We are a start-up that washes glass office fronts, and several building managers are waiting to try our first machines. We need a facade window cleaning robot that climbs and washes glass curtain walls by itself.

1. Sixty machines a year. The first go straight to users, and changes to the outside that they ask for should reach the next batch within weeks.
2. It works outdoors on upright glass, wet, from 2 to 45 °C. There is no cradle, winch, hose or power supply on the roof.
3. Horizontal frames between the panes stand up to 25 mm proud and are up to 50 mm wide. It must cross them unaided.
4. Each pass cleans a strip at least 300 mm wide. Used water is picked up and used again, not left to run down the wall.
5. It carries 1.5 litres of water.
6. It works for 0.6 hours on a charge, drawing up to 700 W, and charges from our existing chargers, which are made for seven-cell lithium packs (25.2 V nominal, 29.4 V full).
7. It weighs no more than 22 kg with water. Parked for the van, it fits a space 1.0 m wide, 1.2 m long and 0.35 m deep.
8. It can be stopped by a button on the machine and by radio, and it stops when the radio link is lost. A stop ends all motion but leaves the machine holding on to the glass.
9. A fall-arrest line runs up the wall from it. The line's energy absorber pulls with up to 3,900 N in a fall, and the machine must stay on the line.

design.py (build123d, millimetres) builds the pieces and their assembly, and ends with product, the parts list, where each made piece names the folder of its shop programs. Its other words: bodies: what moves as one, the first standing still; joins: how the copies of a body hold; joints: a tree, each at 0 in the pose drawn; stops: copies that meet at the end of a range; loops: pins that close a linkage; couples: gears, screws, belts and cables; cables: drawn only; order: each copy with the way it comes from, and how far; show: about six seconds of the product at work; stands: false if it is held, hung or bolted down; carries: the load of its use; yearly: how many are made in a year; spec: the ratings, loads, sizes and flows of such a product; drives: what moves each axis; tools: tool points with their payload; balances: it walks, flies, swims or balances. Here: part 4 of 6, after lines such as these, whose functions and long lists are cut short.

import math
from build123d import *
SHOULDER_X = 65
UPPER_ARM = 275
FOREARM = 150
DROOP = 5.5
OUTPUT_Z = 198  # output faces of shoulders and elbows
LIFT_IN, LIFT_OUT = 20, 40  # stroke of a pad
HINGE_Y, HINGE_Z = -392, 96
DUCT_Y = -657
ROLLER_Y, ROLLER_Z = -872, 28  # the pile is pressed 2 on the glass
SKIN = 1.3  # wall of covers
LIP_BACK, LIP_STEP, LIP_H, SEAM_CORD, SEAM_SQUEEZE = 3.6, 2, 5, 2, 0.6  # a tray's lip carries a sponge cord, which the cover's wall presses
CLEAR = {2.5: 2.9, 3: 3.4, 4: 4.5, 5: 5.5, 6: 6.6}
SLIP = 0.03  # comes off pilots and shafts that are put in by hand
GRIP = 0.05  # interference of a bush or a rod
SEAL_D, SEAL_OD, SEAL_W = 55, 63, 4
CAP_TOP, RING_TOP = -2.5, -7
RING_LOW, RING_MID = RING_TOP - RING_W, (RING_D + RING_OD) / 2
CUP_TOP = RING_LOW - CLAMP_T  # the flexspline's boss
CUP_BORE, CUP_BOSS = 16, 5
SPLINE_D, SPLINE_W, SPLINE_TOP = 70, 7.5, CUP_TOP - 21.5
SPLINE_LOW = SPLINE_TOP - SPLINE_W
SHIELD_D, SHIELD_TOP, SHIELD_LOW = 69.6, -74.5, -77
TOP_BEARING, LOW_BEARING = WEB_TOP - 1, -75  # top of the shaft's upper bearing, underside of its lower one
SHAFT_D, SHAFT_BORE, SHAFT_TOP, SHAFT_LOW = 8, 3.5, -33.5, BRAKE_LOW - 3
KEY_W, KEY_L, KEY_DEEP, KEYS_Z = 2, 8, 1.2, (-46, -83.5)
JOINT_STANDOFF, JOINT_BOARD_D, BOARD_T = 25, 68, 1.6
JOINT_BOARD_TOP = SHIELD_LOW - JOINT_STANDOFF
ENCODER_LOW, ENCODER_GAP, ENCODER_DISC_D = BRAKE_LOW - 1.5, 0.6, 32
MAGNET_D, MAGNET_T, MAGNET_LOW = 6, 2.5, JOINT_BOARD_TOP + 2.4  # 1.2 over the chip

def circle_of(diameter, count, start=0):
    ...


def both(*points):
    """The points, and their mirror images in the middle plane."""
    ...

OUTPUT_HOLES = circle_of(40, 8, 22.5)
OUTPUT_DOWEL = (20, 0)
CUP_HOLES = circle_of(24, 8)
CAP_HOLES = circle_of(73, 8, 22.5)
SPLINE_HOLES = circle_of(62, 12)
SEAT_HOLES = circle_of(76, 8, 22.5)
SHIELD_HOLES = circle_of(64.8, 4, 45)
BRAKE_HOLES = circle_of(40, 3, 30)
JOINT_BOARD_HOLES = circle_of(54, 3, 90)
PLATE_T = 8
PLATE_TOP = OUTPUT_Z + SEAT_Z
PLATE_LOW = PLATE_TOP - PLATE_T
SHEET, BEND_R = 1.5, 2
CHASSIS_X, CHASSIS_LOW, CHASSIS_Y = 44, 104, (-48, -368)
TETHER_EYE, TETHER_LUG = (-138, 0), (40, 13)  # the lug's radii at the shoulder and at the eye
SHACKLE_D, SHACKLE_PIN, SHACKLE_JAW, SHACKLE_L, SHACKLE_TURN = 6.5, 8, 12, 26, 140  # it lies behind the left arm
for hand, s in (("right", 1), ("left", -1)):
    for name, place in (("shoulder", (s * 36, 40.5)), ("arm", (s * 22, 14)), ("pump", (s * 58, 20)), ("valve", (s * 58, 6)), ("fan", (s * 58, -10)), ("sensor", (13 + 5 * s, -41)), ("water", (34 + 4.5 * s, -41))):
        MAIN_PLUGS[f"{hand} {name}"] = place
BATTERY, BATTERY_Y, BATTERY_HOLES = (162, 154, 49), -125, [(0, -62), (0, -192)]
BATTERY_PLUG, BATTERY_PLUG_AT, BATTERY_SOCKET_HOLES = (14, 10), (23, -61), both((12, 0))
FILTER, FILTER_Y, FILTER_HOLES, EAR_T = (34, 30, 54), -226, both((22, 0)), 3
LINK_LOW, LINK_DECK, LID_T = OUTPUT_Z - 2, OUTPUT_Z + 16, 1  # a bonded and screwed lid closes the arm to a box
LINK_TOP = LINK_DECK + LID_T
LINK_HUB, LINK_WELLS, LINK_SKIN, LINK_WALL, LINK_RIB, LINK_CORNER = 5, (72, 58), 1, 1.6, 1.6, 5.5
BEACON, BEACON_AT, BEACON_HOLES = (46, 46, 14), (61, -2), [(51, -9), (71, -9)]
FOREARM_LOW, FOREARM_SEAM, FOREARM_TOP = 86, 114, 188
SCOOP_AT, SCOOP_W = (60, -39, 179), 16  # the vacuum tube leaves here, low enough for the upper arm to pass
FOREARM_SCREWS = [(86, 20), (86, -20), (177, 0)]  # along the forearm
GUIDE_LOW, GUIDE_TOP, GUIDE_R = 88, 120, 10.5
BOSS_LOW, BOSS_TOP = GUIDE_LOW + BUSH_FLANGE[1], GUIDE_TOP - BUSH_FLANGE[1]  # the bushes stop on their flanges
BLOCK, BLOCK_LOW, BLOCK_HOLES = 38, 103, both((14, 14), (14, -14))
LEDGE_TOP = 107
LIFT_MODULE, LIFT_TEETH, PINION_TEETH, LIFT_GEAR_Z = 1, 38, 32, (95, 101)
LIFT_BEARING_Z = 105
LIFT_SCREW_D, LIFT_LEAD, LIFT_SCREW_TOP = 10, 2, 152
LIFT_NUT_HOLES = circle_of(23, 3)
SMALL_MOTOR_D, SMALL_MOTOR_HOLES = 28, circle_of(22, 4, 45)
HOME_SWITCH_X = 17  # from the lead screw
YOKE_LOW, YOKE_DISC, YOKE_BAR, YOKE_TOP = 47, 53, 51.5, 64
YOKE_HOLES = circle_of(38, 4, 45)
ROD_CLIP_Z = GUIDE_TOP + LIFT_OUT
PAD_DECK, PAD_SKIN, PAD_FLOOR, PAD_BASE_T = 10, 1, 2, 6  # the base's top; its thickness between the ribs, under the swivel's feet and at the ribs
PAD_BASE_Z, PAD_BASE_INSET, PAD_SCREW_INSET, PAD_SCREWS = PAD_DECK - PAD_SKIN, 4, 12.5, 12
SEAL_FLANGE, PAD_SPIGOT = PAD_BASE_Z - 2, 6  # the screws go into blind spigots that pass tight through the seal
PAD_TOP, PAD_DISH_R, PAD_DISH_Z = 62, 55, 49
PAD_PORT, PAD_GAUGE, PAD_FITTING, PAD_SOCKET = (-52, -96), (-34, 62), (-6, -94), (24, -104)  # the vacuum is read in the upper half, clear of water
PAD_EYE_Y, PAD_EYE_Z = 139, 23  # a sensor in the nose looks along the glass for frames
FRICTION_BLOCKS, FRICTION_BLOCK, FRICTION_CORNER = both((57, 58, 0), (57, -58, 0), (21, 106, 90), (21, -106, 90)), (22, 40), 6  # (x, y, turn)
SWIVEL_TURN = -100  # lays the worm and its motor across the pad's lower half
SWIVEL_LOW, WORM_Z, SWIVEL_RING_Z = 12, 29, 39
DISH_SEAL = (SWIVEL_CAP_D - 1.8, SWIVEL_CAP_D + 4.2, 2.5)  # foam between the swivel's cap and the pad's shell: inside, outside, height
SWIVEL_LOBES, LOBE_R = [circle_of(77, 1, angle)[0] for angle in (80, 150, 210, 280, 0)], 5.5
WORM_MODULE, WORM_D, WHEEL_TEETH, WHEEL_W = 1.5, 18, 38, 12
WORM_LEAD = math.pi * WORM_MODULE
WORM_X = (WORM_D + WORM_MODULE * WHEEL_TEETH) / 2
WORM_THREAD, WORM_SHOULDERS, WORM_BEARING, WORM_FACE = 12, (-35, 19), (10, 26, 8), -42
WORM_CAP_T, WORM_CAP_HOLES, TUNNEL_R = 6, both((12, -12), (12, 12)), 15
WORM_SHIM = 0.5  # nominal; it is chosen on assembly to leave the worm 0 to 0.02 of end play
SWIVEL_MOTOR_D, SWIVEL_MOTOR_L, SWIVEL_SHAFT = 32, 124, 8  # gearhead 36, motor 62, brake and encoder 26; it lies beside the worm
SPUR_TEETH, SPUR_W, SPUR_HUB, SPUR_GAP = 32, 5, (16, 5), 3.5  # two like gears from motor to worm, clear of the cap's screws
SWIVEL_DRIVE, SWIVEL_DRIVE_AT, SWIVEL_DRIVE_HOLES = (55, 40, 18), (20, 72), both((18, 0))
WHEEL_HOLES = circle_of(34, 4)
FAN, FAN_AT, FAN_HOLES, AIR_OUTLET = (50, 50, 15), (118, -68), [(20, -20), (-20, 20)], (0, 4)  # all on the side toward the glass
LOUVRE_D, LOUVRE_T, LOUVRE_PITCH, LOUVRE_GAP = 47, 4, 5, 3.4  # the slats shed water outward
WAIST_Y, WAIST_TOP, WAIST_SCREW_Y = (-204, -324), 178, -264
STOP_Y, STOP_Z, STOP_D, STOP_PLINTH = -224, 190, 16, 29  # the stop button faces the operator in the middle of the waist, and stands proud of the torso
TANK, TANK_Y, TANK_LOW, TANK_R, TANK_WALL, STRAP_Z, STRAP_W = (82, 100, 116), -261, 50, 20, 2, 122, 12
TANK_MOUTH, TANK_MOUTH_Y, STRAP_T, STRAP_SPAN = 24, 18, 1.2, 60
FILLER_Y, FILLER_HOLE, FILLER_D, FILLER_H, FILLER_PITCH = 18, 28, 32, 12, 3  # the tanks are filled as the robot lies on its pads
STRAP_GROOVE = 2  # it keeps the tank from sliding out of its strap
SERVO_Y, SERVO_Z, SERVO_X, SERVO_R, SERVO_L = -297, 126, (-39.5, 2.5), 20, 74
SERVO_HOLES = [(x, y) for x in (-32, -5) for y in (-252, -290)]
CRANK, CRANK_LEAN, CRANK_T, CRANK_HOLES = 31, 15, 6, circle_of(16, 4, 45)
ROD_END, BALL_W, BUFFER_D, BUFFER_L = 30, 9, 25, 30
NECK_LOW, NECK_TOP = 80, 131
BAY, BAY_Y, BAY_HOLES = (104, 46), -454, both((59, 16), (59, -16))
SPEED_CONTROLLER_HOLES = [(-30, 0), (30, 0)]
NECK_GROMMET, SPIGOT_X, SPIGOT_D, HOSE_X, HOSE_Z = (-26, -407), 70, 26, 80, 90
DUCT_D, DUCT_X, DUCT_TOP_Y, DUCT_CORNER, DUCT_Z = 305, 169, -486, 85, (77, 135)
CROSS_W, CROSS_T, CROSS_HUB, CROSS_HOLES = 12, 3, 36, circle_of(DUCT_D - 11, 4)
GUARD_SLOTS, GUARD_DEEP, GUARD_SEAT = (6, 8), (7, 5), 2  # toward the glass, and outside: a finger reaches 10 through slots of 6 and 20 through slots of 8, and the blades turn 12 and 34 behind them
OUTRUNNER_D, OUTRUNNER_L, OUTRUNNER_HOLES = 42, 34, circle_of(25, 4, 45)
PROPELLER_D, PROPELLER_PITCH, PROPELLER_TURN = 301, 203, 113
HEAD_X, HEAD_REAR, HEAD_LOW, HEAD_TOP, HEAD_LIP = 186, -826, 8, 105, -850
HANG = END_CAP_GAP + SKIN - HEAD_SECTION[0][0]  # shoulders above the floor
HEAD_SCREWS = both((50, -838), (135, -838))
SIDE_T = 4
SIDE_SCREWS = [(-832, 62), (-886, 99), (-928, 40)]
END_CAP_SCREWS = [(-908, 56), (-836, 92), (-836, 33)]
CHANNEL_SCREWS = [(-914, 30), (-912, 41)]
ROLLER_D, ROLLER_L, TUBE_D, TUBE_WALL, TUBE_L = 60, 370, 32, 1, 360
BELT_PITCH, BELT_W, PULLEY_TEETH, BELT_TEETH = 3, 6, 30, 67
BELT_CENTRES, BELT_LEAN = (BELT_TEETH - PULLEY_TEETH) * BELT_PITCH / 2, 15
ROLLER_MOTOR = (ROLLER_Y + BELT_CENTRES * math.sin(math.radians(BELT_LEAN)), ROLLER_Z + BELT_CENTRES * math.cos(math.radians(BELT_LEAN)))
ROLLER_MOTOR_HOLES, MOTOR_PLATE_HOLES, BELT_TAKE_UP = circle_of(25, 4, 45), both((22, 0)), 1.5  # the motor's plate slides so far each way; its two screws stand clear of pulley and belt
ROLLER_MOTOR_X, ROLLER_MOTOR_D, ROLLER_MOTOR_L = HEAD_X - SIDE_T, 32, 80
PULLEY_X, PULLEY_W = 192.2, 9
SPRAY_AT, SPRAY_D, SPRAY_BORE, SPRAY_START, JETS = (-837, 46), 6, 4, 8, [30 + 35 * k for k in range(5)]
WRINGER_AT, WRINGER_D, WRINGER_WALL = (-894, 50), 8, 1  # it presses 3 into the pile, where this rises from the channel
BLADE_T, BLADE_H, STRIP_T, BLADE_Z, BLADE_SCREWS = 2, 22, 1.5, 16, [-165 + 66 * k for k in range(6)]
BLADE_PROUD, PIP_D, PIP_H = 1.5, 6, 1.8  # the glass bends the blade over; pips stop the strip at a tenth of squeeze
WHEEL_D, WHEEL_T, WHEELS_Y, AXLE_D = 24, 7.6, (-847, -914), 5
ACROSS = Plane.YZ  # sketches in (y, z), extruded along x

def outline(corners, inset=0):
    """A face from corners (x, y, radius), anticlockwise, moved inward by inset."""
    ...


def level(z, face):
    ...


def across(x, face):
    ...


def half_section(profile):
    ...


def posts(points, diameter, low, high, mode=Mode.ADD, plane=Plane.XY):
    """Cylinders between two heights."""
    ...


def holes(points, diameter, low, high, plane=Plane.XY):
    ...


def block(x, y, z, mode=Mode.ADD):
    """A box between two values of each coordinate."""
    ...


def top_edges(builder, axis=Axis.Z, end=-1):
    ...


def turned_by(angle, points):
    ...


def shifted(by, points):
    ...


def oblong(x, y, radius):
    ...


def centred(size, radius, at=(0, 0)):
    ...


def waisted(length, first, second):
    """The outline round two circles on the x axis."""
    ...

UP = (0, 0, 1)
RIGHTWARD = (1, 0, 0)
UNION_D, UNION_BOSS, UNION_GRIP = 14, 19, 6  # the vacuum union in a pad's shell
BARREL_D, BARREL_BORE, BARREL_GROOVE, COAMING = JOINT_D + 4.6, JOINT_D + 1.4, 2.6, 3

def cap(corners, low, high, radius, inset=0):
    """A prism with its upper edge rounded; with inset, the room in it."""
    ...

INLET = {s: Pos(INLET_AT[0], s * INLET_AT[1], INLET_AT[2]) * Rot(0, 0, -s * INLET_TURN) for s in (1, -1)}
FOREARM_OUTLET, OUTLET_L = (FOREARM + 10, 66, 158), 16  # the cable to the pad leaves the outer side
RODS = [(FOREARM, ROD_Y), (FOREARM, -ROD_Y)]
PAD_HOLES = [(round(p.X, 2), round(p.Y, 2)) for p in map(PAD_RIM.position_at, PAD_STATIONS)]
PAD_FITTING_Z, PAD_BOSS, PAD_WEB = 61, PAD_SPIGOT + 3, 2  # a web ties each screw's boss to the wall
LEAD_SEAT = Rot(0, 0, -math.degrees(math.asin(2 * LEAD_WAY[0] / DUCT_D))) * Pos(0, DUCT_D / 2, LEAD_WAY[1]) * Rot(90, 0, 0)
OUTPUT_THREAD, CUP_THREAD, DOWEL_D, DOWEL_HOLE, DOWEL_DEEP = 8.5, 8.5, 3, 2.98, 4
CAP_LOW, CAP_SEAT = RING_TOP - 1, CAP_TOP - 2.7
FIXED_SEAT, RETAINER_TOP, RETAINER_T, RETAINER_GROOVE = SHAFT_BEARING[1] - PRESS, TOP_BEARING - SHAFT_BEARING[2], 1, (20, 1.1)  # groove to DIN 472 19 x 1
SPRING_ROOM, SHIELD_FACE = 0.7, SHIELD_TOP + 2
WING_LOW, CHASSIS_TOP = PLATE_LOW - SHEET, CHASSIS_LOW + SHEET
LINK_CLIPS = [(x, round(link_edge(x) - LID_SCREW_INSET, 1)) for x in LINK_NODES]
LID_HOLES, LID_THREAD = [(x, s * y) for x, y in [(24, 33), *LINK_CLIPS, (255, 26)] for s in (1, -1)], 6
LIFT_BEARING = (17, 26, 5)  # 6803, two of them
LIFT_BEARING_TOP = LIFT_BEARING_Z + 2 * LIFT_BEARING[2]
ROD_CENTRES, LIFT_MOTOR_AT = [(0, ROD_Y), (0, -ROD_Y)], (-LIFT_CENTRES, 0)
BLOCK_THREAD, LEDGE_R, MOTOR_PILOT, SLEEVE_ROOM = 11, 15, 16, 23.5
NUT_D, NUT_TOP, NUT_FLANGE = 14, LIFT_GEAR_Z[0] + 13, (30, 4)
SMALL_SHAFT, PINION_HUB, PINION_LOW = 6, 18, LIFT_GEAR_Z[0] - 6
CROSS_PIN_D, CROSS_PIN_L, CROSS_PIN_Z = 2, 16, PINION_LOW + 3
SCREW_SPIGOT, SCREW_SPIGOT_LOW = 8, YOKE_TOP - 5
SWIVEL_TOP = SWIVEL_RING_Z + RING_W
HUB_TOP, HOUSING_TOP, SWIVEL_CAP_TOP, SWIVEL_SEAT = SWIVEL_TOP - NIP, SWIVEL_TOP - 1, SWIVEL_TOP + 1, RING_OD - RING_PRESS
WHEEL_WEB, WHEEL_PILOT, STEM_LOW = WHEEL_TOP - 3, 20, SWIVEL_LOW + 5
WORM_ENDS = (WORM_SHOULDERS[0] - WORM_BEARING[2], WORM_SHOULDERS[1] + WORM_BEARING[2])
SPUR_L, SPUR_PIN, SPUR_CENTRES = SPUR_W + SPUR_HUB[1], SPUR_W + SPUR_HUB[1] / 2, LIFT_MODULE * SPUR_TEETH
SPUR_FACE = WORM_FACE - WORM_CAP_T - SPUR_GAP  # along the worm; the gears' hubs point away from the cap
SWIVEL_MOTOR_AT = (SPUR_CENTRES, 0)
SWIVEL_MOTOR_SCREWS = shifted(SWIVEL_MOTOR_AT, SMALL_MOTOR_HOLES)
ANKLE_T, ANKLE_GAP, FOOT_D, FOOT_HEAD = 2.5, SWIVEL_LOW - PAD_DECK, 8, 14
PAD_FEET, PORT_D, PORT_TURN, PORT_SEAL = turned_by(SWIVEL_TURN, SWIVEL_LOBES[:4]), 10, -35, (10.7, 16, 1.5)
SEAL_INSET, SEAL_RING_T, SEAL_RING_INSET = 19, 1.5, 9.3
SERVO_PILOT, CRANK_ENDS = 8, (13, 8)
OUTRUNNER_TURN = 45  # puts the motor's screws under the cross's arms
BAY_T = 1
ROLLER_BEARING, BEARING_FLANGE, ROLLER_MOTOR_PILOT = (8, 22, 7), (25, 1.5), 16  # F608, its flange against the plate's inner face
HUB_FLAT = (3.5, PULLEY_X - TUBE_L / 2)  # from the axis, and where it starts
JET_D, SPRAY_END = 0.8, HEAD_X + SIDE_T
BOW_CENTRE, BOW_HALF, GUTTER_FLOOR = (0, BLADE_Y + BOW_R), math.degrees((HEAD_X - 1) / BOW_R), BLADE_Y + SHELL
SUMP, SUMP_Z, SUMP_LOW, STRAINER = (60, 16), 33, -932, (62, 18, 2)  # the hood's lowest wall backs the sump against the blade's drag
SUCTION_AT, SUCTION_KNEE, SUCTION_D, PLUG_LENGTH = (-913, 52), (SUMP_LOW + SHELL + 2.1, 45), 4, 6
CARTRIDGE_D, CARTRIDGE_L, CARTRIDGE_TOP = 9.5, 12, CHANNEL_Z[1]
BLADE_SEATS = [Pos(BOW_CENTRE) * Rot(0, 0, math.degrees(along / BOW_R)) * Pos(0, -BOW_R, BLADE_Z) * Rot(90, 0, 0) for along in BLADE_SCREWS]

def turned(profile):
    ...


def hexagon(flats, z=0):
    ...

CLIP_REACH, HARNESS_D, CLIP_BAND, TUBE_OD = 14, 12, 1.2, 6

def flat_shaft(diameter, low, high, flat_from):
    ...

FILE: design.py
def make_gear_motor(diameter, length, pilot, shaft, screws):
    """The face that bears on the work is z = 0, and the shaft stands toward +z."""
    with BuildPart() as motor:
        revolve(half_section([(shaft + 0.1, 1.5), (pilot - SLIP, 1.5, 0.3), (pilot - SLIP, 0), (diameter, 0), (diameter, -24), (diameter - 1, -24), (diameter - 1, 12 - length), (diameter - 0.4, 12 - length),
                              (diameter - 0.4, -length, 1), (0, -length), (0, -8), (shaft + 0.1, -8)]), Axis.Z)
        holes(screws, 3, -6, 0)
    return motor.part


SMALL_MOTOR_L = 70


def make_lift_motor_shaft():
    with BuildPart() as shaft:
        posts([(0, 0)], SMALL_SHAFT - 0.02, -7.9, LEDGE_TOP - PINION_LOW)
        holes([(0, LEDGE_TOP - CROSS_PIN_Z)], CROSS_PIN_D, -SMALL_SHAFT, SMALL_SHAFT, ACROSS)
    return shaft.part


def make_roller_motor_shaft():
    return flat_shaft(ROLLER_BEARING[0], -7.9, PULLEY_X + PULLEY_W - ROLLER_MOTOR_X, PULLEY_X - ROLLER_MOTOR_X)


def make_small_motor():
    return make_gear_motor(SMALL_MOTOR_D, SMALL_MOTOR_L, MOTOR_PILOT, SMALL_SHAFT, SMALL_MOTOR_HOLES)


def make_worm_motor_shaft():
    with BuildPart() as shaft:
        posts([(0, 0)], SWIVEL_SHAFT - 0.02, -7.9, WORM_CAP_T + SPUR_GAP + SPUR_L)
        holes([(0, WORM_CAP_T + SPUR_GAP + SPUR_PIN)], CROSS_PIN_D, -SWIVEL_SHAFT, SWIVEL_SHAFT, ACROSS)
    return shaft.part


def make_lead_screw():
    with BuildPart() as screw:
        revolve(half_section([(0, LIFT_SCREW_TOP), (LIFT_SCREW_D - 0.1, LIFT_SCREW_TOP, 1), (LIFT_SCREW_D - 0.1, YOKE_TOP), (SCREW_SPIGOT - 0.02, YOKE_TOP), (SCREW_SPIGOT - 0.02, SCREW_SPIGOT_LOW + 0.3, 0.3), (0, SCREW_SPIGOT_LOW + 0.3)]), Axis.Z)
        holes([(0, 0)], 4, SCREW_SPIGOT_LOW, SCREW_SPIGOT_LOW + 13)
    return screw.part


NUT_LOW = LIFT_GEAR_Z[0] - NUT_FLANGE[1]


def make_lead_nut():
    with BuildPart() as nut:
        revolve(half_section([(LIFT_SCREW_D, NUT_LOW), (NUT_FLANGE[0], NUT_LOW), (NUT_FLANGE[0], LIFT_GEAR_Z[0]), (NUT_D, LIFT_GEAR_Z[0]), (NUT_D, NUT_TOP, 0.4), (LIFT_SCREW_D, NUT_TOP)]), Axis.Z)
        holes(LIFT_NUT_HOLES, CLEAR[3], NUT_LOW, LIFT_GEAR_Z[0])
    return nut.part


SERVO_BACK, SERVO_DECK, SERVO_FACE = SERVO_Y + SERVO_L - SERVO_R, SERVO_Z + SERVO_R - 4, BALL_W / 2


def make_servo():
    with BuildPart() as servo:
        extrude(across(SERVO_X[0], outline(oblong((SERVO_Y, SERVO_BACK), (CHASSIS_TOP, SERVO_DECK), 2))), SERVO_X[1] - SERVO_X[0], RIGHTWARD)
        posts([(SERVO_Y, SERVO_Z + 0.1)], 2 * SERVO_R - 0.4, *SERVO_X, plane=ACROSS)
        posts([(-5, WAIST_SCREW_Y)], 12, SERVO_DECK, SERVO_Z + SERVO_R)
        holes([(-5, WAIST_SCREW_Y)], 4, SERVO_Z + SERVO_R - 9, SERVO_Z + SERVO_R)
        holes(SERVO_HOLES, 4, CHASSIS_TOP, CHASSIS_TOP + 8)
        holes([(SERVO_Y, SERVO_Z)], 24.1, SERVO_X[1] - 8, SERVO_X[1], ACROSS)
    return servo.part


def make_servo_output():
    with BuildPart() as output:
        posts([(0, 0)], 24, SERVO_X[1] - SERVO_FACE - 7.9, 0)
        posts([(0, 0)], SERVO_PILOT, 0, 3)
        holes(CRANK_HOLES, 3, -8, 0)
    return output.part


ROD_END_L, BALL_D = 36, 12.7


def make_rod_end():
    """The ball's bore runs along z, and the stud along +x."""
    with BuildPart() as eye:
        posts([(0, 0)], 20, -3.4, 3.4)
        posts([(0, 0)], 6, 0, ROD_END_L, plane=ACROSS)
        Sphere(BALL_D / 2 + 0.03, mode=Mode.SUBTRACT)
    return eye.part


def make_rod_end_ball():
    with BuildPart() as ball:
        Sphere(BALL_D / 2)
        Box(BALL_D, BALL_D, BALL_W, mode=Mode.INTERSECT)
        holes([(0, 0)], 6, -BALL_W, BALL_W)
    return ball.part


def make_buffer():
    return turned([(0, 7), (6, 7), (6, 0), (BUFFER_D, 0), (BUFFER_D, BUFFER_L), (6, BUFFER_L), (6, BUFFER_L - 7), (0, BUFFER_L - 7)])


def make_outrunner_base():
    return turned_with_holes([(8.1, 0), (OUTRUNNER_D - 2, 0, 0.5), (OUTRUNNER_D - 2, -6), (34, -6), (34, 4 - OUTRUNNER_L), (8.1, 4 - OUTRUNNER_L)], OUTRUNNER_HOLES, 3, -6)


def turned_with_holes(profile, points, diameter, depth):
    with BuildPart() as part:
        revolve(half_section(profile), Axis.Z)
        holes(points, diameter, depth, 0)
    return part.part


PROPELLER_HUB = 8


def make_outrunner_bell():
    return turned([(0, -0.5), (8, -0.5), (8, 3.5 - OUTRUNNER_L), (35, 3.5 - OUTRUNNER_L), (35, -6.5), (OUTRUNNER_D, -6.5), (OUTRUNNER_D, -OUTRUNNER_L, 2.5), (6, -OUTRUNNER_L), (6, -OUTRUNNER_L - 16), (0, -OUTRUNNER_L - 16)])


BLADE_ROWS = [(7, 12, 4), (26, 18, 3.6), (48, 28, 3), (72, 31, 2.6), (100, 27, 2.2), (126, 19, 1.7), (143, 11, 1.3), (PROPELLER_D / 2 - 0.1, 4, 0.9)]  # (radius, chord, thickness)


def make_propeller():
    """Turning anticlockwise as seen from the nut, on -z, it blows toward +z."""
    sections = []
    for radius, chord, thick in BLADE_ROWS:
        twist = min(math.degrees(math.atan(PROPELLER_PITCH / (2 * math.pi * radius))), radius, 26)
        aerofoil = Wire([Edge.make_three_point_arc((-chord / 2, 0), (0, bulge * thick), (chord / 2, 0)) for bulge in (0.3, -0.7)])
        sections.append(aerofoil.moved(ACROSS.offset(radius).location * Rot(0, 0, twist)))
    blade = Solid.make_loft(sections)
    with BuildPart() as propeller:
        add([blade, blade.rotate(Axis.Z, 180)])
        posts([(0, 0)], 22, -PROPELLER_HUB / 2, PROPELLER_HUB / 2)
        holes([(0, 0)], 6.05, -PROPELLER_HUB, PROPELLER_HUB)
    return propeller.part


PULLEY_OD = PULLEY_TEETH * BELT_PITCH / math.pi - 0.76


def make_pulley():
    with BuildPart() as pulley:
        revolve(half_section([(ROLLER_BEARING[0], 0), (32, 0), (32, 1), (PULLEY_OD, 1), (PULLEY_OD, PULLEY_W - 1), (32, PULLEY_W - 1), (32, PULLEY_W), (ROLLER_BEARING[0], PULLEY_W)]), Axis.Z)
        holes(circle_of(PULLEY_OD - 0.6, PULLEY_TEETH, 180 / PULLEY_TEETH), 1.9, 1, PULLEY_W - 1)
        holes([(0, PULLEY_W / 2)], 3, 0, 16, ACROSS)
    return pulley.part


def make_belt():
    with BuildPart() as belt:
        for grow, mode in ((1.25, Mode.ADD), (0.02, Mode.SUBTRACT)):
            extrude(level((PULLEY_W - BELT_W) / 2, waisted(BELT_CENTRES, PULLEY_OD / 2 + grow, PULLEY_OD / 2 + grow)), BELT_W, UP, mode=mode)
    return belt.part


def make_roller_sleeve():
    return turned([(0.975 * TUBE_D, -ROLLER_L / 2), (ROLLER_D, -ROLLER_L / 2, 3), (ROLLER_D, ROLLER_L / 2, 3), (0.975 * TUBE_D, ROLLER_L / 2)])


AXLE_L, FOOT_L = 8, PAD_FLOOR + 2 * ANKLE_GAP


def make_shoulder_screw(shoulder, thread, head):
    """Each is (diameter, length); the shoulder bears at z = 0."""
    top = shoulder[1] + head[1]
    with BuildPart() as screw:
        revolve(half_section([(0, top), (head[0], top, 0.4), (head[0], shoulder[1]), shoulder, (shoulder[0], 0), (thread[0], 0), (thread[0], -thread[1], 0.4), (0, -thread[1])]), Axis.Z)
        extrude(hexagon(shoulder[0] / 2, top), 2, (0, 0, -1), mode=Mode.SUBTRACT)
    return screw.part


TEE_L, DRIP_VALVE_D, DRIP_VALVE_L = 18, 14, 20


def make_cartridge():
    return turned([(TUBE_OD, 3), (CARTRIDGE_D + 1.5, 3, 0.5), (CARTRIDGE_D + 1.5, 0), (CARTRIDGE_D + 2 * GRIP, 0), (CARTRIDGE_D + 2 * GRIP, -CARTRIDGE_L, 0.5), (SUCTION_D, -CARTRIDGE_L), (SUCTION_D, 1 - CARTRIDGE_L), (TUBE_OD, 1 - CARTRIDGE_L)])


def make_tee():
    with BuildPart() as tee:
        posts([(0, 0)], 11, -TEE_L, TEE_L)
        posts([(0, 0)], 11, 0, TEE_L, plane=ACROSS)
        holes([(0, 0)], SPRAY_BORE, -TEE_L, TEE_L)
        holes([(0, 0)], SPRAY_BORE, 0, TEE_L, ACROSS)
        holes([(0, 0)], SPRAY_D - GRIP, SPRAY_START, TEE_L, ACROSS)
        for s in (1, -1):
            holes([(0, 0)], SPRAY_D - GRIP, s * SPRAY_START, s * TEE_L)
    return tee.part


# ================================================================ bought electrics, pumps and fittings
def make_case(size, screws, thread=3, radius=3):
    """A unit that stands on z = 0 and is screwed on from below."""
    with BuildPart() as case:
        add(cap(centred(size[:2], radius), 0, size[2], radius / 2))
        holes(screws, thread, 0, 7)
    return case.part


def make_eared(body, screws, port=0):
    """A unit with a lug for each screw."""
    with BuildPart() as unit:
        add(body)
        xs, ys = zip(*screws)
        extrude(outline(oblong((min(xs) - 4, max(xs) + 4), (min(ys) - 4, max(ys) + 4), 3)), EAR_T, UP)
        holes(screws, CLEAR[3], 0, EAR_T)
        if port:
            holes([(0, 0)], port, 0, 7)
    return unit.part


def make_pump(size, screws):
    """A diaphragm pump: head, crank case and motor in a row along x, with two barbs."""
    long, wide, high = size
    with BuildPart() as pump:
        extrude(outline(centred((long, wide), 3)), 8, UP)
        extrude(outline(oblong((-long / 2, -4), (-wide / 2, wide / 2), 3)), high, UP)
        posts([(0, high / 2 + 1)], high - 3, -5, long / 2, plane=ACROSS)
        posts([(y, high / 2) for y in (-8, 8)], 5, -long / 2 - 7, -long / 2, plane=ACROSS)
        holes(screws, 3, 0, 6.5)
    return pump.part


BATTERY_TOP, BATTERY_SEAT, BATTERY_PLUG_IN, BATTERY_SOCKET = CHASSIS_LOW - 3, CHASSIS_LOW - 18, 9, (32, 18, 14)
BATTERY_POLES = both((3, 0))


def make_battery_socket():
    with BuildPart() as socket:
        add(make_case(BATTERY_SOCKET, BATTERY_SOCKET_HOLES))
        extrude(outline(centred(BATTERY_PLUG, 2), -0.5), BATTERY_PLUG_IN + 0.5, UP, mode=Mode.SUBTRACT)
        holes(BATTERY_POLES, 4, 0, BATTERY_SOCKET[2])
    return socket.part


def make_battery():
    low = BATTERY_TOP - BATTERY[2]
    with BuildPart() as battery:
        extrude(level(low, outline(centred(BATTERY[:2], 8, (0, BATTERY_Y)))), BATTERY[2], UP)
        fillet(top_edges(battery, end=0), 5)
        chamfer(top_edges(battery), 2)
        posts(BATTERY_HOLES, 14, BATTERY_TOP, CHASSIS_LOW)
        extrude(level(BATTERY_TOP, outline(centred(BATTERY_PLUG, 2, BATTERY_PLUG_AT))), CHASSIS_TOP + BATTERY_PLUG_IN - BATTERY_TOP, UP)
        holes(BATTERY_HOLES, CLEAR[5], low, CHASSIS_LOW)
        holes(BATTERY_HOLES, 11, low, BATTERY_SEAT)
    return battery.part


def make_panel_part(thread, head, high, deep, bore=0):
    """A switch, socket, sensor or union that a nut draws against a panel's face at z = 0."""
    with BuildPart() as part:
        revolve(half_section([(0, high - 0.6), (head * 0.62, high - 0.6), (head * 0.66, high), (head, high, min(high / 3, 1.5)), (head, 0), (thread, 0), (thread, -deep, 0.5), (0, -deep)]), Axis.Z)
        if bore:
            holes([(0, 0)], bore, -deep, high)
    return part.part


def make_fan():
    with BuildPart() as fan:
        extrude(outline(centred(FAN, 4)), FAN[2], UP)
        holes([(0, 0)], LOUVRE_D, 0, FAN[2])
        holes(both(*FAN_HOLES), CLEAR[3], 0, FAN[2])
        posts([(0, 0)], 24, 1.5, FAN[2])
        with BuildSketch(Plane.XY.offset(FAN[2])):
            Rectangle(FAN[0], 3)
            Rectangle(3, FAN[1])
        extrude(amount=-2)
    return fan.part


def make_stop_button():
    return turned([(0, 18), (20, 18), (28, 15), (28, 11), (14, 10), (14, 4), (20, 4, 1), (20, 0), (STOP_D, 0), (STOP_D, -18, 0.5), (0, -18)])


def make_elbow(thread, collar, body, reach, deep, bore):
    """An angled plug or push-in fitting, whose outlet points along +x."""
    with BuildPart() as elbow:
        revolve(half_section([(0, body + 3), (body, body + 3, 1.5), (body, 3), (collar, 3), (collar, 0), (thread, 0), (thread, -deep, 0.5), (0, -deep)]), Axis.Z)
        posts([(0, body / 2 + 2.5)], body - 1.5, 0, reach, plane=ACROSS)
        holes([(0, body / 2 + 2.5)], bore, 0, reach, ACROSS)
        holes([(0, 0)], bore - 1, -deep, body / 2 + 2.5)
    return elbow.part


def make_aerial(length, bow):
    with BuildPart() as aerial:
        revolve(half_section([(0, 22), (5, 22), (9, 12), (9, 0), (6, 0), (6, -5), (0, -5)]), Axis.Z)
        whip = Edge.make_tangent_arc((0, 0, 21), UP, (bow, 0, length)) if bow else Edge.make_line((0, 0, 21), (0, 0, length))
        add(Solid.sweep(Face(Wire.make_circle(1.9, Plane((0, 0, 21)))), whip))
    return aerial.part


def make_beacon():
    with BuildPart() as beacon:
        add(cap(centred(BEACON[:2], 5, BEACON_AT), LINK_TOP, LINK_TOP + BEACON[2], 4))
        holes(BEACON_HOLES, 3, LINK_TOP, LINK_TOP + 8)
    return beacon.part


def make_home_switch():
    with BuildPart() as switch:
        block((-10.5, 5), (-4, 4), (0, 6))
        holes([(0, 0)], 3.2, 0, 6)
    return switch.part


BUNG_PORTS = circle_of(12, 3, 90)  # a 4 mm vent, and two for 6 mm tubes


def make_bung():
    with BuildPart() as bung:
        revolve(half_section([(0, -5), (TANK_MOUTH + 5, -5, 1.5), (TANK_MOUTH + 5, 0), (TANK_MOUTH + 0.8, 0), (TANK_MOUTH + 0.8, TANK_WALL + 0.3), (TANK_MOUTH + 2, TANK_WALL + 0.3), (TANK_MOUTH - 2, 8), (0, 8)]), Axis.Z)
        holes(BUNG_PORTS[:1], SPRAY_BORE, -5, 8)
        holes(BUNG_PORTS[1:], TUBE_OD, -5, 8)
    return bung.part


FILLER_THREAD = (FILLER_H, 3)


def make_filler_neck():
    return turned([(25, FILLER_H), (FILLER_D, FILLER_H), (FILLER_D, 2), (FILLER_D + 6, 2), (FILLER_D + 6, 0), (FILLER_HOLE, 0), (FILLER_HOLE, -TANK_WALL), (25, -TANK_WALL)])


def make_filler_cap():
    return turned([(0, FILLER_H + 1.5), (FILLER_D + 4, FILLER_H + 1.5, 1), (FILLER_D + 4, FILLER_THREAD[1]), (FILLER_D, FILLER_THREAD[1]), (FILLER_D, FILLER_H), (0, FILLER_H)])


def make_strap():
    """Round the tank, and through two slots behind the chassis flange, which lies toward -x."""
    back = -TANK[0] / 2 - SHEET
    with BuildPart() as strap:
        for grow, mode in ((STRAP_T, Mode.ADD), (0, Mode.SUBTRACT)):
            extrude(outline(centred(TANK[:2], TANK_R), STRAP_GROOVE - grow), STRAP_W, UP, mode=mode)
            extrude(outline(oblong((back - grow, 0), (-STRAP_SPAN / 2 - grow, STRAP_SPAN / 2 + grow), 0)), STRAP_W, UP, mode=mode)
        block((TANK[0] / 2 - STRAP_GROOVE, TANK[0] / 2 + 3), (-11, 11), (0, STRAP_W))  # buckle
    return strap.part


# ================================================================ places, bodies and order of assembly
WALL = Pos(0, 0, HANG) * Rot(90, 0, 0)  # the glass stands upright
HERE, FLIP = Location(), Rot(180, 0, 0)
DOWN, LEFTWARD = (0, 0, -1), (-1, 0, 0)
SIDES = {1: "right", -1: "left"}
ARM_TURN = {1: -DROOP, -1: 180 + DROOP}
ARM = {s: Pos(s * SHOULDER_X, 0) * Rot(0, 0, ARM_TURN[s]) for s in SIDES}
CASE_TURN = {1: 180, -1: 0}  # a bus socket of each shoulder faces the middle
SHOULDER = {s: Pos(s * SHOULDER_X, 0) * Rot(0, 0, CASE_TURN[s]) for s in SIDES}
ELBOW = {s: ARM[s] * Pos(UPPER_ARM, 0) * Rot(0, 0, -90 * s) for s in SIDES}
LIFT = {s: ELBOW[s] * Pos(FOREARM, 0) for s in SIDES}
PAD = {s: Pos(LIFT[s].position) for s in SIDES}
SWIVEL = {s: PAD[s] * Rot(0, 0, SWIVEL_TURN) for s in SIDES}
EYE = Pos(*TETHER_EYE, PLATE_LOW + PLATE_T / 2) * Rot(0, 0, SHACKLE_TURN)
PLACES, BODIES, JOINS = {}, {"torso": []}, []
JOINTS, DRIVES, COUPLES, STOPS = [], [], [], []


def spot(frame, *point):
    return [round(v, 3) for v in (WALL * frame * Pos(*point or (0, 0, 0))).position]


def heading(frame, way):
    return [round(v, 6) for v in (WALL * frame * Pos(*way)).position - (WALL * frame).position]


def at_x(x, y, z, side=1, turn=0):
    """A place whose z axis points to that side."""
    return Pos(x, y, z) * ACROSS.location * Rot(0, 90 - 90 * side, 0) * Rot(0, 0, turn)


def at_y(x, y, z):
    """A place whose z axis points up the wall."""
    return Pos(x, y, z) * Rot(-90, 0, 0)


def copies(name, piece):
    return [place * piece for place in PLACES[name]]


class Bench:
    """A sub-assembly: it numbers each copy, files it under its body and keeps the steps in their order."""

    def __init__(self, name, frame, body, clear=150):
        self.name, self.frame, self.body, self.clear, self.steps = name, frame, body, clear, []

    def copy(self, piece, place=HERE, body=None):
        PLACES.setdefault(piece, []).append(WALL * self.frame * place)
        label = f"{piece}-{len(PLACES[piece])}"
        BODIES.setdefault(body or self.body, []).append(label)
        return label

    def step(self, labels, way, place=HERE, **more):
        moves = {"from": heading(self.frame * place, way), "travel": self.clear} if self.steps and "in_place" not in more else {}
        self.steps.append({"put": labels, **moves, **more})

    def put(self, piece, place=HERE, way=UP, body=None, join=None, **more):
        """way: where it comes from, in its own axes. join: (copy, kind)."""
        label = self.copy(piece, place, body)
        self.step([label], way, place, **more)
        if join:
            JOINS.append([label, *join])
        return label

    def several(self, piece, points, z, under=False, base=HERE, body=None, join=None):
        """Screws and the like, which go in along their own axes."""
        places = [base * Pos(x, y, z) * (FLIP if under else HERE) for x, y in points]
        labels = [self.copy(piece, place, body) for place in places]
        self.step(labels, UP, places[0])
        JOINS.extend([label, *join] for label in labels if join)
        return labels

    def unit(self, pieces, bodies, place=HERE, way=UP):
        """The parts of one bought unit."""
        labels = [self.copy(piece, place, body) for piece, body in zip(pieces, bodies)]
        self.step(labels, way, place)
        return labels

    def bearing(self, name, inner, outer, place, way=UP):
        return self.unit([f"{name} inner ring", f"{name} outer ring"], [inner, outer], place, way)

    def panel_part(self, piece, nut, place, wall, opening=DOWN, back=20):
        """Its nut comes in through the cover's open side."""
        self.put(piece, place)
        behind = [back * v for v in heading(self.frame * place, DOWN)]
        self.steps.append({"put": [self.copy(nut, place * Pos(0, 0, -wall) * FLIP)], "path": [behind, [self.clear * v for v in heading(HERE, opening)]]})

    def aside(self, name, frame=None, body=None, clear=None):
        return Bench(f"{self.name} {name}", frame or self.frame, body or self.body, clear or self.clear)

    def take(self, other, way=UP, **more):
        first = not self.steps
        self.steps.append({"group": other.name, "steps": other.steps})
        self.steps.append({"put": [f"@{other.name}"], **({} if first else {"from": heading(self.frame, way), "travel": self.clear}), **more})


def hinge(name, on, moves, frame, axis=UP, limits=None, **more):
    JOINTS.append({"name": name, "type": "hinge", "on": on, "moves": moves, "at": spot(frame), "axis": heading(frame, axis), **({"range": limits} if limits else {}), **more})


def drive(joint, by, rated, peak, speed, brake=False):
    DRIVES.append({"joint": joint, "by": by, "rated": rated, "peak": peak, "speed": speed, "brake": brake})


def pressed(*pairs):
    JOINS.extend([a, b, "press"] for a, b in pairs)


RATIO = 160  # of the four strain wave reducers


def rotary_joint(name, frame, case, output, output_turn, side, ratio, speed):
    """One of the four strain wave joints; case and output are the bodies that it turns against each other."""
    rotor, turned_out = f"{name} rotor", Rot(0, 0, output_turn)
    joint = Bench(name, frame * Pos(0, 0, OUTPUT_Z), case)
    gear = joint.aside("gear")
    housing = gear.put("Gear housing")
    rings = gear.bearing("Output bearing", output, case, Pos(0, 0, RING_LOW))
    flange = gear.put("Output flange", turned_out, body=output)
    pressed((rings[0], flange), (rings[1], housing))
    gear.put("Dowel", turned_out * Pos(*OUTPUT_DOWEL, -DOWEL_DEEP), body=output, join=(flange, "press"))
    ring = gear.put("Bearing cap")
    gear.several("Cap screw M2.5x8", CAP_HOLES, CAP_SEAT)
    gear.put("Lip seal", Pos(0, 0, CAP_TOP), join=(ring, "press"))
    gear.put("Clamp disc", turned_out * Pos(0, 0, CUP_TOP), DOWN, output)
    gear.put("Circular spline", way=DOWN)
    gear.several("Cap screw M3x12", SPLINE_HOLES, SPLINE_LOW, True)
    cup = gear.put("Flexspline", turned_out, DOWN, output)
    gear.several("Cap screw M5x14", CUP_HOLES, CUP_TOP - CUP_BOSS, True, turned_out, output)

    motor = joint.aside("motor")
    housing = motor.put("Motor housing")
    upper = motor.bearing("Shaft bearing", rotor, case, Pos(0, 0, RETAINER_TOP), DOWN)
    motor.put("Bearing circlip", Pos(0, 0, RETAINER_TOP - RETAINER_GROOVE[1]), DOWN, join=(housing, "snap"))
    stator = motor.put("Stator", way=DOWN, join=(housing, "glue"))
    spindle = motor.aside("shaft", body=rotor)
    shaft = spindle.put("Motor shaft")
    magnets = spindle.put("Rotor", join=(shaft, "glue"))
    spindle.put("Encoder bush", Pos(0, 0, SHAFT_LOW), DOWN, join=(shaft, "press"))
    lower = spindle.bearing("Shaft bearing", rotor, case, Pos(0, 0, LOW_BEARING), DOWN)
    for z in KEYS_Z:
        spindle.put("Key", Pos(0, 0, z), RIGHTWARD)
    motor.take(spindle, DOWN)
    generator = motor.put("Wave generator", body=rotor)
    motor.put("Shaft nut", Pos(0, 0, SPLINE_TOP), body=rotor)
    motor.put("Wave spring", Pos(0, 0, LOW_BEARING - SPRING_ROOM), DOWN)
    motor.put("End shield", way=DOWN)
    pressed((upper[0], shaft), (lower[0], shaft), (upper[1], housing))
    motor.several("Cap screw M2.5x8", SHIELD_HOLES, SHIELD_LOW, True)
    motor.unit(["Brake", "Brake disc"], [case, rotor], way=DOWN)
    encoder = motor.unit(["Motor encoder", "Motor encoder disc"], [case, rotor], way=DOWN)
    pressed((encoder[1], shaft))
    motor.several("Cap screw M2.5x20", BRAKE_HOLES, ENCODER_LOW, True)
    motor.several("Joint standoff", JOINT_BOARD_HOLES, SHIELD_LOW, True)

    joint.take(gear)
    joint.take(motor, DOWN)
    pointer = joint.aside("encoder rod", body=output)
    rod = pointer.put("Encoder rod")
    holder = pointer.put("Magnet holder", way=DOWN, join=(rod, "glue"))
    pointer.put("Joint encoder magnet", Pos(0, 0, MAGNET_LOW), DOWN, join=(holder, "glue"))
    joint.take(pointer, DOWN)
    JOINS.append([rod, flange, "glue"])  # thread locker
    joint.put("Joint board", Pos(0, 0, JOINT_BOARD_TOP - BOARD_T), DOWN)
    joint.several("Cap screw M2.5x8", JOINT_BOARD_HOLES, JOINT_BOARD_TOP - BOARD_T, True)
    hinge(rotor, case, rotor, joint.frame, (0, 0, side))
    COUPLES.append({"follows": rotor, "drive": name, "ratio": ratio, "between": [generator, cup], "unit": True})
    drive(name, [stator, magnets], 50, 100, speed, True)
    return joint

def pad_with_swivel(s):
    side = SIDES[s]
    body, slider, worm_body, pinion_body = (f"{side} {part}" for part in ("pad", "slider", "worm", "swivel pinion"))
    swivel = Bench(f"{side} swivel", SWIVEL[s], body)
    housing = swivel.put("Swivel housing")
    axis = at_y(WORM_X, 0, WORM_Z)
    far = swivel.bearing("Worm bearing", worm_body, body, axis * Pos(0, 0, WORM_SHOULDERS[1]), DOWN)
    rings = swivel.bearing("Swivel bearing", slider, body, Pos(0, 0, SWIVEL_RING_Z))
    centre = swivel.aside("hub", LIFT[s], slider)
    hub = centre.put("Swivel hub")
    wheel = centre.put("Worm wheel", way=DOWN)
    centre.several("Cap screw M5x14", WHEEL_HOLES, WHEEL_WEB, True)
    centre.put("Swivel magnet", Pos(0, 0, STEM_LOW - 2), DOWN, join=(hub, "glue"))
    swivel.take(centre, DOWN)
    worm_turn = -(WHEEL_TEETH * (ARM_TURN[s] - 90 * s - SWIVEL_TURN) + 180) % 360
    in_mesh = axis * Rot(0, 0, worm_turn)
    worm = swivel.put("Worm", in_mesh, DOWN, worm_body, lead=WORM_LEAD, at=spot(SWIVEL[s] * axis))
    near = swivel.bearing("Worm bearing", worm_body, body, axis * Pos(0, 0, WORM_ENDS[0]), DOWN)
    pressed((rings[0], hub), (rings[1], housing), (far[0], worm), (near[0], worm))
    swivel.put("Worm shim", axis * Pos(0, 0, WORM_ENDS[0] - WORM_SHIM), DOWN)
    face, beside = axis * Pos(0, 0, WORM_FACE - WORM_CAP_T), axis * Pos(*SWIVEL_MOTOR_AT)
    geared = beside * Rot(0, 0, (180 / SPUR_TEETH - worm_turn) % (360 / SPUR_TEETH))
    mount = swivel.aside("motor")
    mount.put("Worm cap", face)
    motor = [mount.copy("Swivel motor", beside * Pos(0, 0, WORM_FACE) * FLIP), mount.copy("Swivel motor shaft", geared * Pos(0, 0, WORM_FACE) * FLIP, pinion_body)]
    mount.step(motor, UP, axis)
    mount.several("Cap screw M3x10", SWIVEL_MOTOR_SCREWS, 0, True, face)
    swivel.take(mount, (0, -1, 0))
    swivel.several("Cap screw M3x12", WORM_CAP_HOLES, 0, True, face)
    gears = []
    for place, shaft, turns_with, free_side in ((geared, motor[1], pinion_body, UP), (in_mesh, worm, worm_body, UP if 90 < worm_turn < 270 else DOWN)):
        gears.append(swivel.put("Swivel gear", place * Pos(0, 0, SPUR_FACE) * FLIP, body=turns_with))
        pin = swivel.put("Spring pin", place * at_x(-CROSS_PIN_L / 2, 0, SPUR_FACE - SPUR_PIN), free_side, turns_with)
        pressed((pin, gears[-1]), (pin, shaft))
    ring = swivel.put("Swivel cap")
    swivel.several("Button screw M3x6", SWIVEL_LOBES, SWIVEL_CAP_TOP)
    swivel.put("Lip seal", Pos(0, 0, SWIVEL_TOP + SEAL_W), join=(ring, "press"))

    pad = Bench(body, PAD[s], body, 200)
    base, top = pad.put("Pad base"), PAD_DECK
    for x, y, turn in FRICTION_BLOCKS:
        pad.put("Friction block", Pos(x, y) * Rot(0, 0, turn), DOWN, join=(base, "glue"))
    squeezed = (ANKLE_T - ANKLE_GAP) / 2
    pad.put("Ankle", Rot(0, 0, SWIVEL_TURN) * Pos(0, 0, top - squeezed))
    pad.put("Swivel sensor", Pos(0, 0, top), join=(base, "glue"))
    pad.take(swivel)
    pad.several("Ankle washer", PAD_FEET, top - PAD_FLOOR + squeezed, True)
    pad.several("Ankle screw", PAD_FEET, SWIVEL_LOW, True)
    pad.put("Swivel drive", Pos(*SWIVEL_DRIVE_AT, top))
    pad.several("Sealing screw M3x6", shifted(SWIVEL_DRIVE_AT, SWIVEL_DRIVE_HOLES), PAD_BASE_Z, True)
    pad.several("Bonded seal", [PAD_PORT, PAD_GAUGE], top)
    pad.panel_part("Vacuum sensor", "Panel nut M10", Pos(*PAD_GAUGE, top + PORT_SEAL[2]), PAD_SKIN + PORT_SEAL[2])
    pad.panel_part("Vacuum port", "Panel nut M10", Pos(*PAD_PORT, top + PORT_SEAL[2]) * Rot(0, 0, PORT_TURN), PAD_SKIN + PORT_SEAL[2])
    dome = pad.aside("shell")
    shell = dome.put("Pad shell")
    dome.panel_part("Pad fitting", "Panel nut M14", Pos(*PAD_FITTING, PAD_FITTING_Z), UNION_GRIP)
    dome.panel_part("Pad socket", "Panel nut M14", Pos(*PAD_SOCKET, PAD_FITTING_Z), UNION_GRIP)
    dome.panel_part("Pad sensor", "Panel nut M14", at_y(0, PAD_EYE_Y, PAD_EYE_Z), 2)
    dome.put("Dish seal", Pos(0, 0, PAD_DISH_Z - SKIN - DISH_SEAL[2]), DOWN, join=(shell, "glue"))
    pad.take(dome)
    pad.put("Pad seal", way=DOWN)
    pad.put("Seal ring", Pos(0, 0, SEAL_FLANGE - SEAL_RING_T), DOWN)
    pad.several("Tapping screw 2.9x9.5", PAD_HOLES, SEAL_FLANGE - SEAL_RING_T, True)

    carrier = pad.aside("yoke", LIFT[s], slider)
    yoke = carrier.put("Yoke")
    rods = [carrier.put("Guide rod", Pos(x, y), DOWN, join=(yoke, "press")) for x, y in ROD_CENTRES]
    bumpers = [carrier.put("Bumper", Pos(x, y, YOKE_TOP), join=(yoke, "glue")) for x, y in ROD_CENTRES]
    screw = carrier.put("Lead screw")
    carrier.several("Cap screw M4x16", [(0, 0)], YOKE_DISC, True)
    pad.take(carrier)
    pad.several("Cap screw M5x16", YOKE_HOLES, YOKE_DISC, base=Rot(0, 0, ARM_TURN[s] - 90 * s), body=slider)

    hinge(f"{side} swivel", slider, body, PAD[s] * Pos(0, 0, SWIVEL_TOP), (0, 0, s), [-90, 90])
    hinge(worm_body, body, worm_body, SWIVEL[s] * axis)
    hinge(pinion_body, body, pinion_body, SWIVEL[s] * beside * Pos(0, 0, WORM_FACE))
    COUPLES.append({"follows": worm_body, "drive": f"{side} swivel", "ratio": s * WHEEL_TEETH, "between": [worm, wheel]})
    COUPLES.append({"follows": pinion_body, "drive": worm_body, "ratio": -1, "between": gears})
    drive(f"{side} swivel", motor, 34, 85, 60, True)  # the worm passes half of the power; on one pad the motor's brake holds it
    return pad, rods, bumpers, screw


def forearm_with_pad(s):
    side, hand = SIDES[s], SIDES[s].capitalize()
    body, arm, slider, nut_body, pinion_body = (f"{side} {part}" for part in ("forearm", "arm", "slider", "lift gear", "lift pinion"))
    JOINTS.append({"name": f"{side} lift", "type": "slide", "on": body, "moves": slider, "at": spot(LIFT[s], 0, 0, GUIDE_LOW), "axis": heading(HERE, DOWN), "range": [-LIFT_IN, LIFT_OUT]})
    lift = Bench(f"{side} lift", LIFT[s], body)
    guide = lift.put("Guide block")
    upper_bushes = lift.several("Rod bush", ROD_CENTRES, BOSS_TOP, join=(guide, "press"))
    lower_bushes = lift.several("Rod bush", ROD_CENTRES, BOSS_LOW, True, join=(guide, "press"))
    rings = [lift.bearing("Lift bearing", nut_body, body, Pos(0, 0, LIFT_BEARING_Z + k * LIFT_BEARING[2])) for k in range(2)]
    sleeve = lift.aside("gear", body=nut_body)
    gear = sleeve.put("Lift gear")
    nut = sleeve.put("Lead nut", way=DOWN)
    sleeve.several("Cap screw M3x10", LIFT_NUT_HOLES, NUT_LOW, True)
    lift.take(sleeve, DOWN)
    pressed(*((inner, gear) for inner, _ in rings), *((outer, guide) for _, outer in rings))
    lift.put("Sleeve circlip", Pos(0, 0, LIFT_BEARING_TOP), body=nut_body, join=(gear, "snap"))
    lift.put("Bearing spacer", join=(guide, "glue"))
    seat, in_mesh = Pos(*LIFT_MOTOR_AT), Rot(0, 0, 180 + 180 / PINION_TEETH)
    motor = [lift.copy("Lift motor", seat * Pos(0, 0, LEDGE_TOP) * FLIP), lift.copy("Lift motor shaft", seat * in_mesh * Pos(0, 0, LEDGE_TOP) * FLIP, pinion_body)]
    lift.step(motor, UP)
    lift.several("Button screw M3x8", SMALL_MOTOR_HOLES, BLOCK_LOW, True, seat)
    pinion = lift.put("Lift pinion", seat * in_mesh, DOWN, pinion_body)
    pin = lift.put("Spring pin", seat * in_mesh * at_x(-CROSS_PIN_L / 2, 0, CROSS_PIN_Z), body=pinion_body, join=(pinion, "press"))
    pressed((pin, motor[1]))

    forearm = Bench(body, ELBOW[s], body, 250)
    forearm.put("Forearm plate", Pos(0, 0, PLATE_LOW))
    forearm.take(lift, DOWN)
    forearm.several("Cap screw M5x16", shifted((FOREARM, 0), BLOCK_HOLES), PLATE_TOP)
    forearm.put("Home switch", Pos(FOREARM + HOME_SWITCH_X, 0, PLATE_TOP))
    forearm.several("Cap screw M3x12", [(FOREARM + HOME_SWITCH_X, 0)], PLATE_TOP + 6)
    forearm.take(rotary_joint(f"{side} elbow", ELBOW[s], body, arm, 90 * s, s, RATIO, 60))
    forearm.several("Cap screw M3x25", SEAT_HOLES, PLATE_LOW, True)
    lower = forearm.aside("tray")
    tray = lower.put(f"{hand} forearm tray")
    lower.several("Insert M3", FOREARM_SCREWS, PLATE_LOW, join=(tray, "press"))
    lower.put("Forearm seal", Pos(0, 0, FOREARM_SEAM + LIP_STEP + SEAM_CORD / 2) * (HERE if s > 0 else FLIP), (0, 0, s), join=(tray, "glue"))
    forearm.take(lower, DOWN)
    pad, rods, bumpers, screw = pad_with_swivel(s)
    forearm.take(pad, DOWN)
    clips = [forearm.put("Rod circlip", Pos(x, y, ROD_CLIP_Z) * Rot(0, 0, -90), body=slider, join=(rod, "snap")) for (x, y), rod in zip(RODS, rods)]
    upper = forearm.aside("cover")
    cover = upper.put(f"{hand} forearm cover")
    upper.put("Barrel seal", Pos(0, 0, FOREARM_TOP - SKIN - BARREL_GROOVE / 2), join=(cover, "snap"))
    upper.put("Two-way grommet", INLET[s], join=(cover, "snap"))
    upper.put("Grommet 6", at_x(SCOOP_AT[0], s * SCOOP_AT[1], SCOOP_AT[2]), join=(cover, "snap"))
    upper.put("Grommet 5", Pos(FOREARM_OUTLET[0], s * FOREARM_OUTLET[1], FOREARM_OUTLET[2]) * Rot(-90 * s, 0, 0), join=(cover, "snap"))
    forearm.take(upper)
    forearm.several("Cap screw M3x16", FOREARM_SCREWS, PLATE_TOP + 3)

    hinge(nut_body, body, nut_body, LIFT[s] * Pos(0, 0, LIFT_BEARING_Z))
    hinge(pinion_body, body, pinion_body, LIFT[s] * seat * Pos(0, 0, LEDGE_TOP))
    COUPLES.append({"follows": nut_body, "drive": f"{side} lift", "ratio": 360 / LIFT_LEAD, "between": [nut, screw], "unit": True})
    COUPLES.append({"follows": pinion_body, "drive": nut_body, "ratio": -LIFT_TEETH / PINION_TEETH, "between": [pinion, gear]})
    STOPS.extend([{"joint": f"{side} lift", "at": LIFT_OUT, "between": [clips[0], upper_bushes[0]]}, {"joint": f"{side} lift", "at": -LIFT_IN, "between": [bumpers[0], lower_bushes[0]]}])
    drive(f"{side} lift", motor, 300, 600, 30)  # the lead screw locks itself; a pad is set down with some 15 N, which closes its lip all round
    return forearm


def whole_arm(s):
    side = SIDES[s]
    # The controller keeps the links apart: an elbow folds all the way with its shoulder raised by 30 degrees or more.
    hinge(f"{side} shoulder", "torso", f"{side} arm", ARM[s] * Pos(0, 0, OUTPUT_Z), (0, 0, s), [DROOP - 60, DROOP + 60])
    hinge(f"{side} elbow", f"{side} arm", f"{side} forearm", ELBOW[s] * Pos(0, 0, OUTPUT_Z), (0, 0, s), [-60, 70])
    arm = Bench(f"{side} arm", ARM[s], f"{side} arm", 300)
    link = arm.put("Upper arm")
    deck = arm.aside("lid")
    lid = deck.put("Arm lid", Pos(0, 0, LINK_DECK) if s < 0 else Pos(0, 0, LINK_TOP) * FLIP)
    if s < 0:
        deck.put("Beacon")
        deck.several("Button screw M3x6", BEACON_HOLES, LINK_DECK, True)
    arm.take(deck)
    JOINS.append([lid, link, "glue"])
    clips = [(x, -s * y) for x, y in LINK_CLIPS]
    arm.several("Black screw M3x6", [hole for hole in LID_HOLES if hole not in clips], LINK_TOP)
    for clip in clips:
        arm.put("Harness clip", Pos(*clip, LINK_TOP) * Rot(0, 0, 90 + 90 * s))
    arm.several("Black screw M3x8", clips, LINK_TOP + 2 * CLIP_BAND)
    arm.take(forearm_with_pad(s), DOWN)
    arm.several("Cap screw M4x12", shifted((UPPER_ARM, 0), OUTPUT_HOLES), OUTPUT_Z + LINK_HUB)
    return arm


def cleaning_head(tail):
    outer = HEAD_X + SIDE_T
    tail.put("Head hood", way=DOWN)
    tail.several("Button screw M4x10", HEAD_SCREWS, HEAD_TOP - 4, True)
    spray = tail.aside("spray bar")
    tee = spray.put("Spray tee", at_x(0, *SPRAY_AT, 1, 90))
    spray.put("Drip valve", Pos(0, SPRAY_AT[0], SPRAY_AT[1] + TEE_L), join=(tee, "press"))
    aim = math.degrees(math.atan2(ROLLER_Z - SPRAY_AT[1], ROLLER_Y - SPRAY_AT[0]))
    tubes = {}
    for s in SIDES:
        tubes[s] = spray.put("Spray tube", at_x(0, *SPRAY_AT, s, aim if s > 0 else 180 - aim), join=(tee, "press"))  # the tee's collet grips it
        spray.put("Tube plug", at_x(s * SPRAY_END, *SPRAY_AT, s), join=(tubes[s], "press"))
    tail.take(spray, DOWN)
    wiper = tail.aside("wiper")
    channel = wiper.put("Suction channel")
    wiper.put("Sump strainer", at_y(0, GUTTER_FLOOR - STRAINER[2], SUMP_Z), join=(channel, "press"))
    wiper.put("Tube cartridge", Pos(0, SUCTION_AT[0], CARTRIDGE_TOP), join=(channel, "press"))
    wiper.put("Blade", way=(0, -1, 0))
    wiper.put("Blade strip", way=(0, -1, 0))
    for seat in BLADE_SEATS:
        wiper.put("Tapping screw 2.9x9.5", seat * Pos(0, 0, PIP_H + STRIP_T))
    tail.take(wiper, DOWN)
    roller = tail.aside("roller", body="roller", clear=400)
    axis = {s: at_x(0, ROLLER_Y, ROLLER_Z, s, -90) for s in SIDES}
    tube = roller.put("Roller tube", axis[1])
    hubs = {s: roller.put("Roller hub" if s > 0 else "Idler hub", axis[s] * Pos(0, 0, TUBE_L / 2), join=(tube, "glue")) for s in SIDES}
    roller.put("Roller sleeve", axis[1], join=(tube, "press"))  # it is wrapped on, and changed, by its hook-and-loop seam
    tail.take(roller, DOWN)
    seat = at_x(ROLLER_MOTOR_X, *ROLLER_MOTOR, 1, -BELT_LEAN)
    for s, side in SIDES.items():
        end = tail.aside(f"{side} side")
        plate = end.put("Side plate", ACROSS.offset(HEAD_X if s > 0 else -outer).location)
        rings = end.bearing("Roller bearing", "roller", "tail", axis[s] * Pos(0, 0, HEAD_X - BEARING_FLANGE[1]), DOWN)
        pressed((rings[1], plate))
        JOINS.append([tubes[s], plate, "glue"])
        if s > 0:
            pressed((rings[0], hubs[s]))
            end.put("Motor plate", seat, DOWN)
            end.several("Button screw M3x8", MOTOR_PLATE_HOLES, 2 * SIDE_T, base=seat)
            motor = [end.copy("Roller motor", seat), end.copy("Roller motor shaft", seat * Rot(0, 0, 90 + BELT_LEAN), "roller motor")]
            end.step(motor, DOWN, seat)
            end.several("Button screw M3x8", ROLLER_MOTOR_HOLES, SIDE_T, base=seat)
        tail.take(end, (s, 0, 0))
        tail.several("Tapping screw 2.9x13", SIDE_SCREWS + CHANNEL_SCREWS, s * outer, s < 0, ACROSS.location)
        for k, y in enumerate(WHEELS_Y):
            wheel, place = f"{side} wheel {k + 1}", at_x(s * outer, y, WHEEL_D / 2, s)
            tail.put("Wheel", place * Pos(0, 0, (AXLE_L - WHEEL_T) / 2), body=wheel)
            tail.put("Wheel axle", place)
            hinge(wheel, "tail", wheel, place)
    tail.put("Wringer", at_x(0, *WRINGER_AT, -1), join=(plate, "glue"), travel=3 * HEAD_X)  # bonded in the left plate; it slides in the right one
    pulleys = []
    for body, centre, turn in (("roller", (ROLLER_Y, ROLLER_Z), -90), ("roller motor", ROLLER_MOTOR, 90)):
        place = at_x(PULLEY_X, *centre, 1, turn)
        pulleys.append(tail.put("Pulley", place, body=body))
        tail.put("Set screw M3x8", place * at_x(HUB_FLAT[0] + 8, 0, PULLEY_W / 2), body=body)
        hinge(body, "tail", body, place)
    belt = tail.put("Belt", at_x(PULLEY_X, ROLLER_Y, ROLLER_Z, 1, 90 - BELT_LEAN), in_place="wound")  # it goes on with the upper pulley, and the motor's plate is then slid to tighten it
    COUPLES.append({"follows": "roller motor", "drive": "roller", "between": pulleys[::-1], "belt": belt})
    drive("roller", motor, 1, 2, 300 * 6)  # it scrubs down the glass, and throws its water away from it into the channel
    for s, side in SIDES.items():
        tail.put(f"{side.capitalize()} end cap", way=(s, 0, 0))
        tail.several("Button screw M3x6", END_CAP_SCREWS, s * (outer + 2), s < 0, ACROSS.location)


def whole_tail():
    hinge("tail", "torso", "tail", Pos(0, HINGE_Y, HINGE_Z), LEFTWARD, [-5, 20])
    tail = Bench("tail", HERE, "tail", 250)
    body = tail.put("Duct body")
    tail.several("Insert M4", HEAD_SCREWS, HEAD_TOP, True, join=(body, "press"))
    duct, cross_low = tail.aside("duct", Pos(0, DUCT_Y)), DUCT_Z[1] - CROSS_T
    liner = duct.put("Duct liner")
    duct.several("Insert M3", CROSS_HOLES, cross_low, join=(liner, "press"))
    duct.put("Grommet 8", LEAD_SEAT, join=(liner, "snap"))
    tail.take(duct, DOWN)
    JOINS.append([liner, body, "glue"])
    neck = tail.put("Tail neck", way=(0, 1, 0), join=(body, "glue"))
    for side in SIDES.values():
        tail.put(f"{side.capitalize()} neck vent", join=(neck, "glue"))
    tail.put("Grommet 12", Pos(*NECK_GROMMET, NECK_TOP), join=(neck, "snap"))
    bay = tail.aside("bay", Pos(0, BAY_Y, NECK_LOW))
    bay.put("Bay plate", Pos(0, 0, -BAY_T))
    bay.put("Speed controller")
    bay.several("Button screw M3x6", SPEED_CONTROLLER_HOLES, -BAY_T, True)
    tail.take(bay, DOWN)
    tail.several("Tapping screw 2.9x9.5", shifted((0, BAY_Y), BAY_HOLES), NECK_LOW - BAY_T, True)
    fan = tail.aside("propeller", Pos(0, DUCT_Y, cross_low))
    fan.put("Motor cross")
    motor = fan.unit(["Propeller motor", "Propeller motor bell"], ["tail", "propeller"], Rot(0, 0, OUTRUNNER_TURN), DOWN)
    fan.several("Black screw M3x8", turned_by(OUTRUNNER_TURN, OUTRUNNER_HOLES), CROSS_T)
    fan.put("Propeller", Pos(0, 0, -OUTRUNNER_L - PROPELLER_HUB / 2) * Rot(0, 0, PROPELLER_TURN), DOWN, "propeller")
    fan.several("Lock nut M6", [(0, 0)], -OUTRUNNER_L - PROPELLER_HUB, True, body="propeller")
    tail.take(fan)
    tail.put("Duct guard", Pos(0, DUCT_Y, DUCT_Z[1]))
    tail.several("Cap screw M3x10", shifted((0, DUCT_Y), CROSS_HOLES), DUCT_Z[1] + GUARD_SEAT)
    hinge("propeller", "tail", "propeller", fan.frame, DOWN)
    drive("propeller", motor, 0.65, 0.95, 8000 * 6)
    cleaning_head(tail)
    return tail
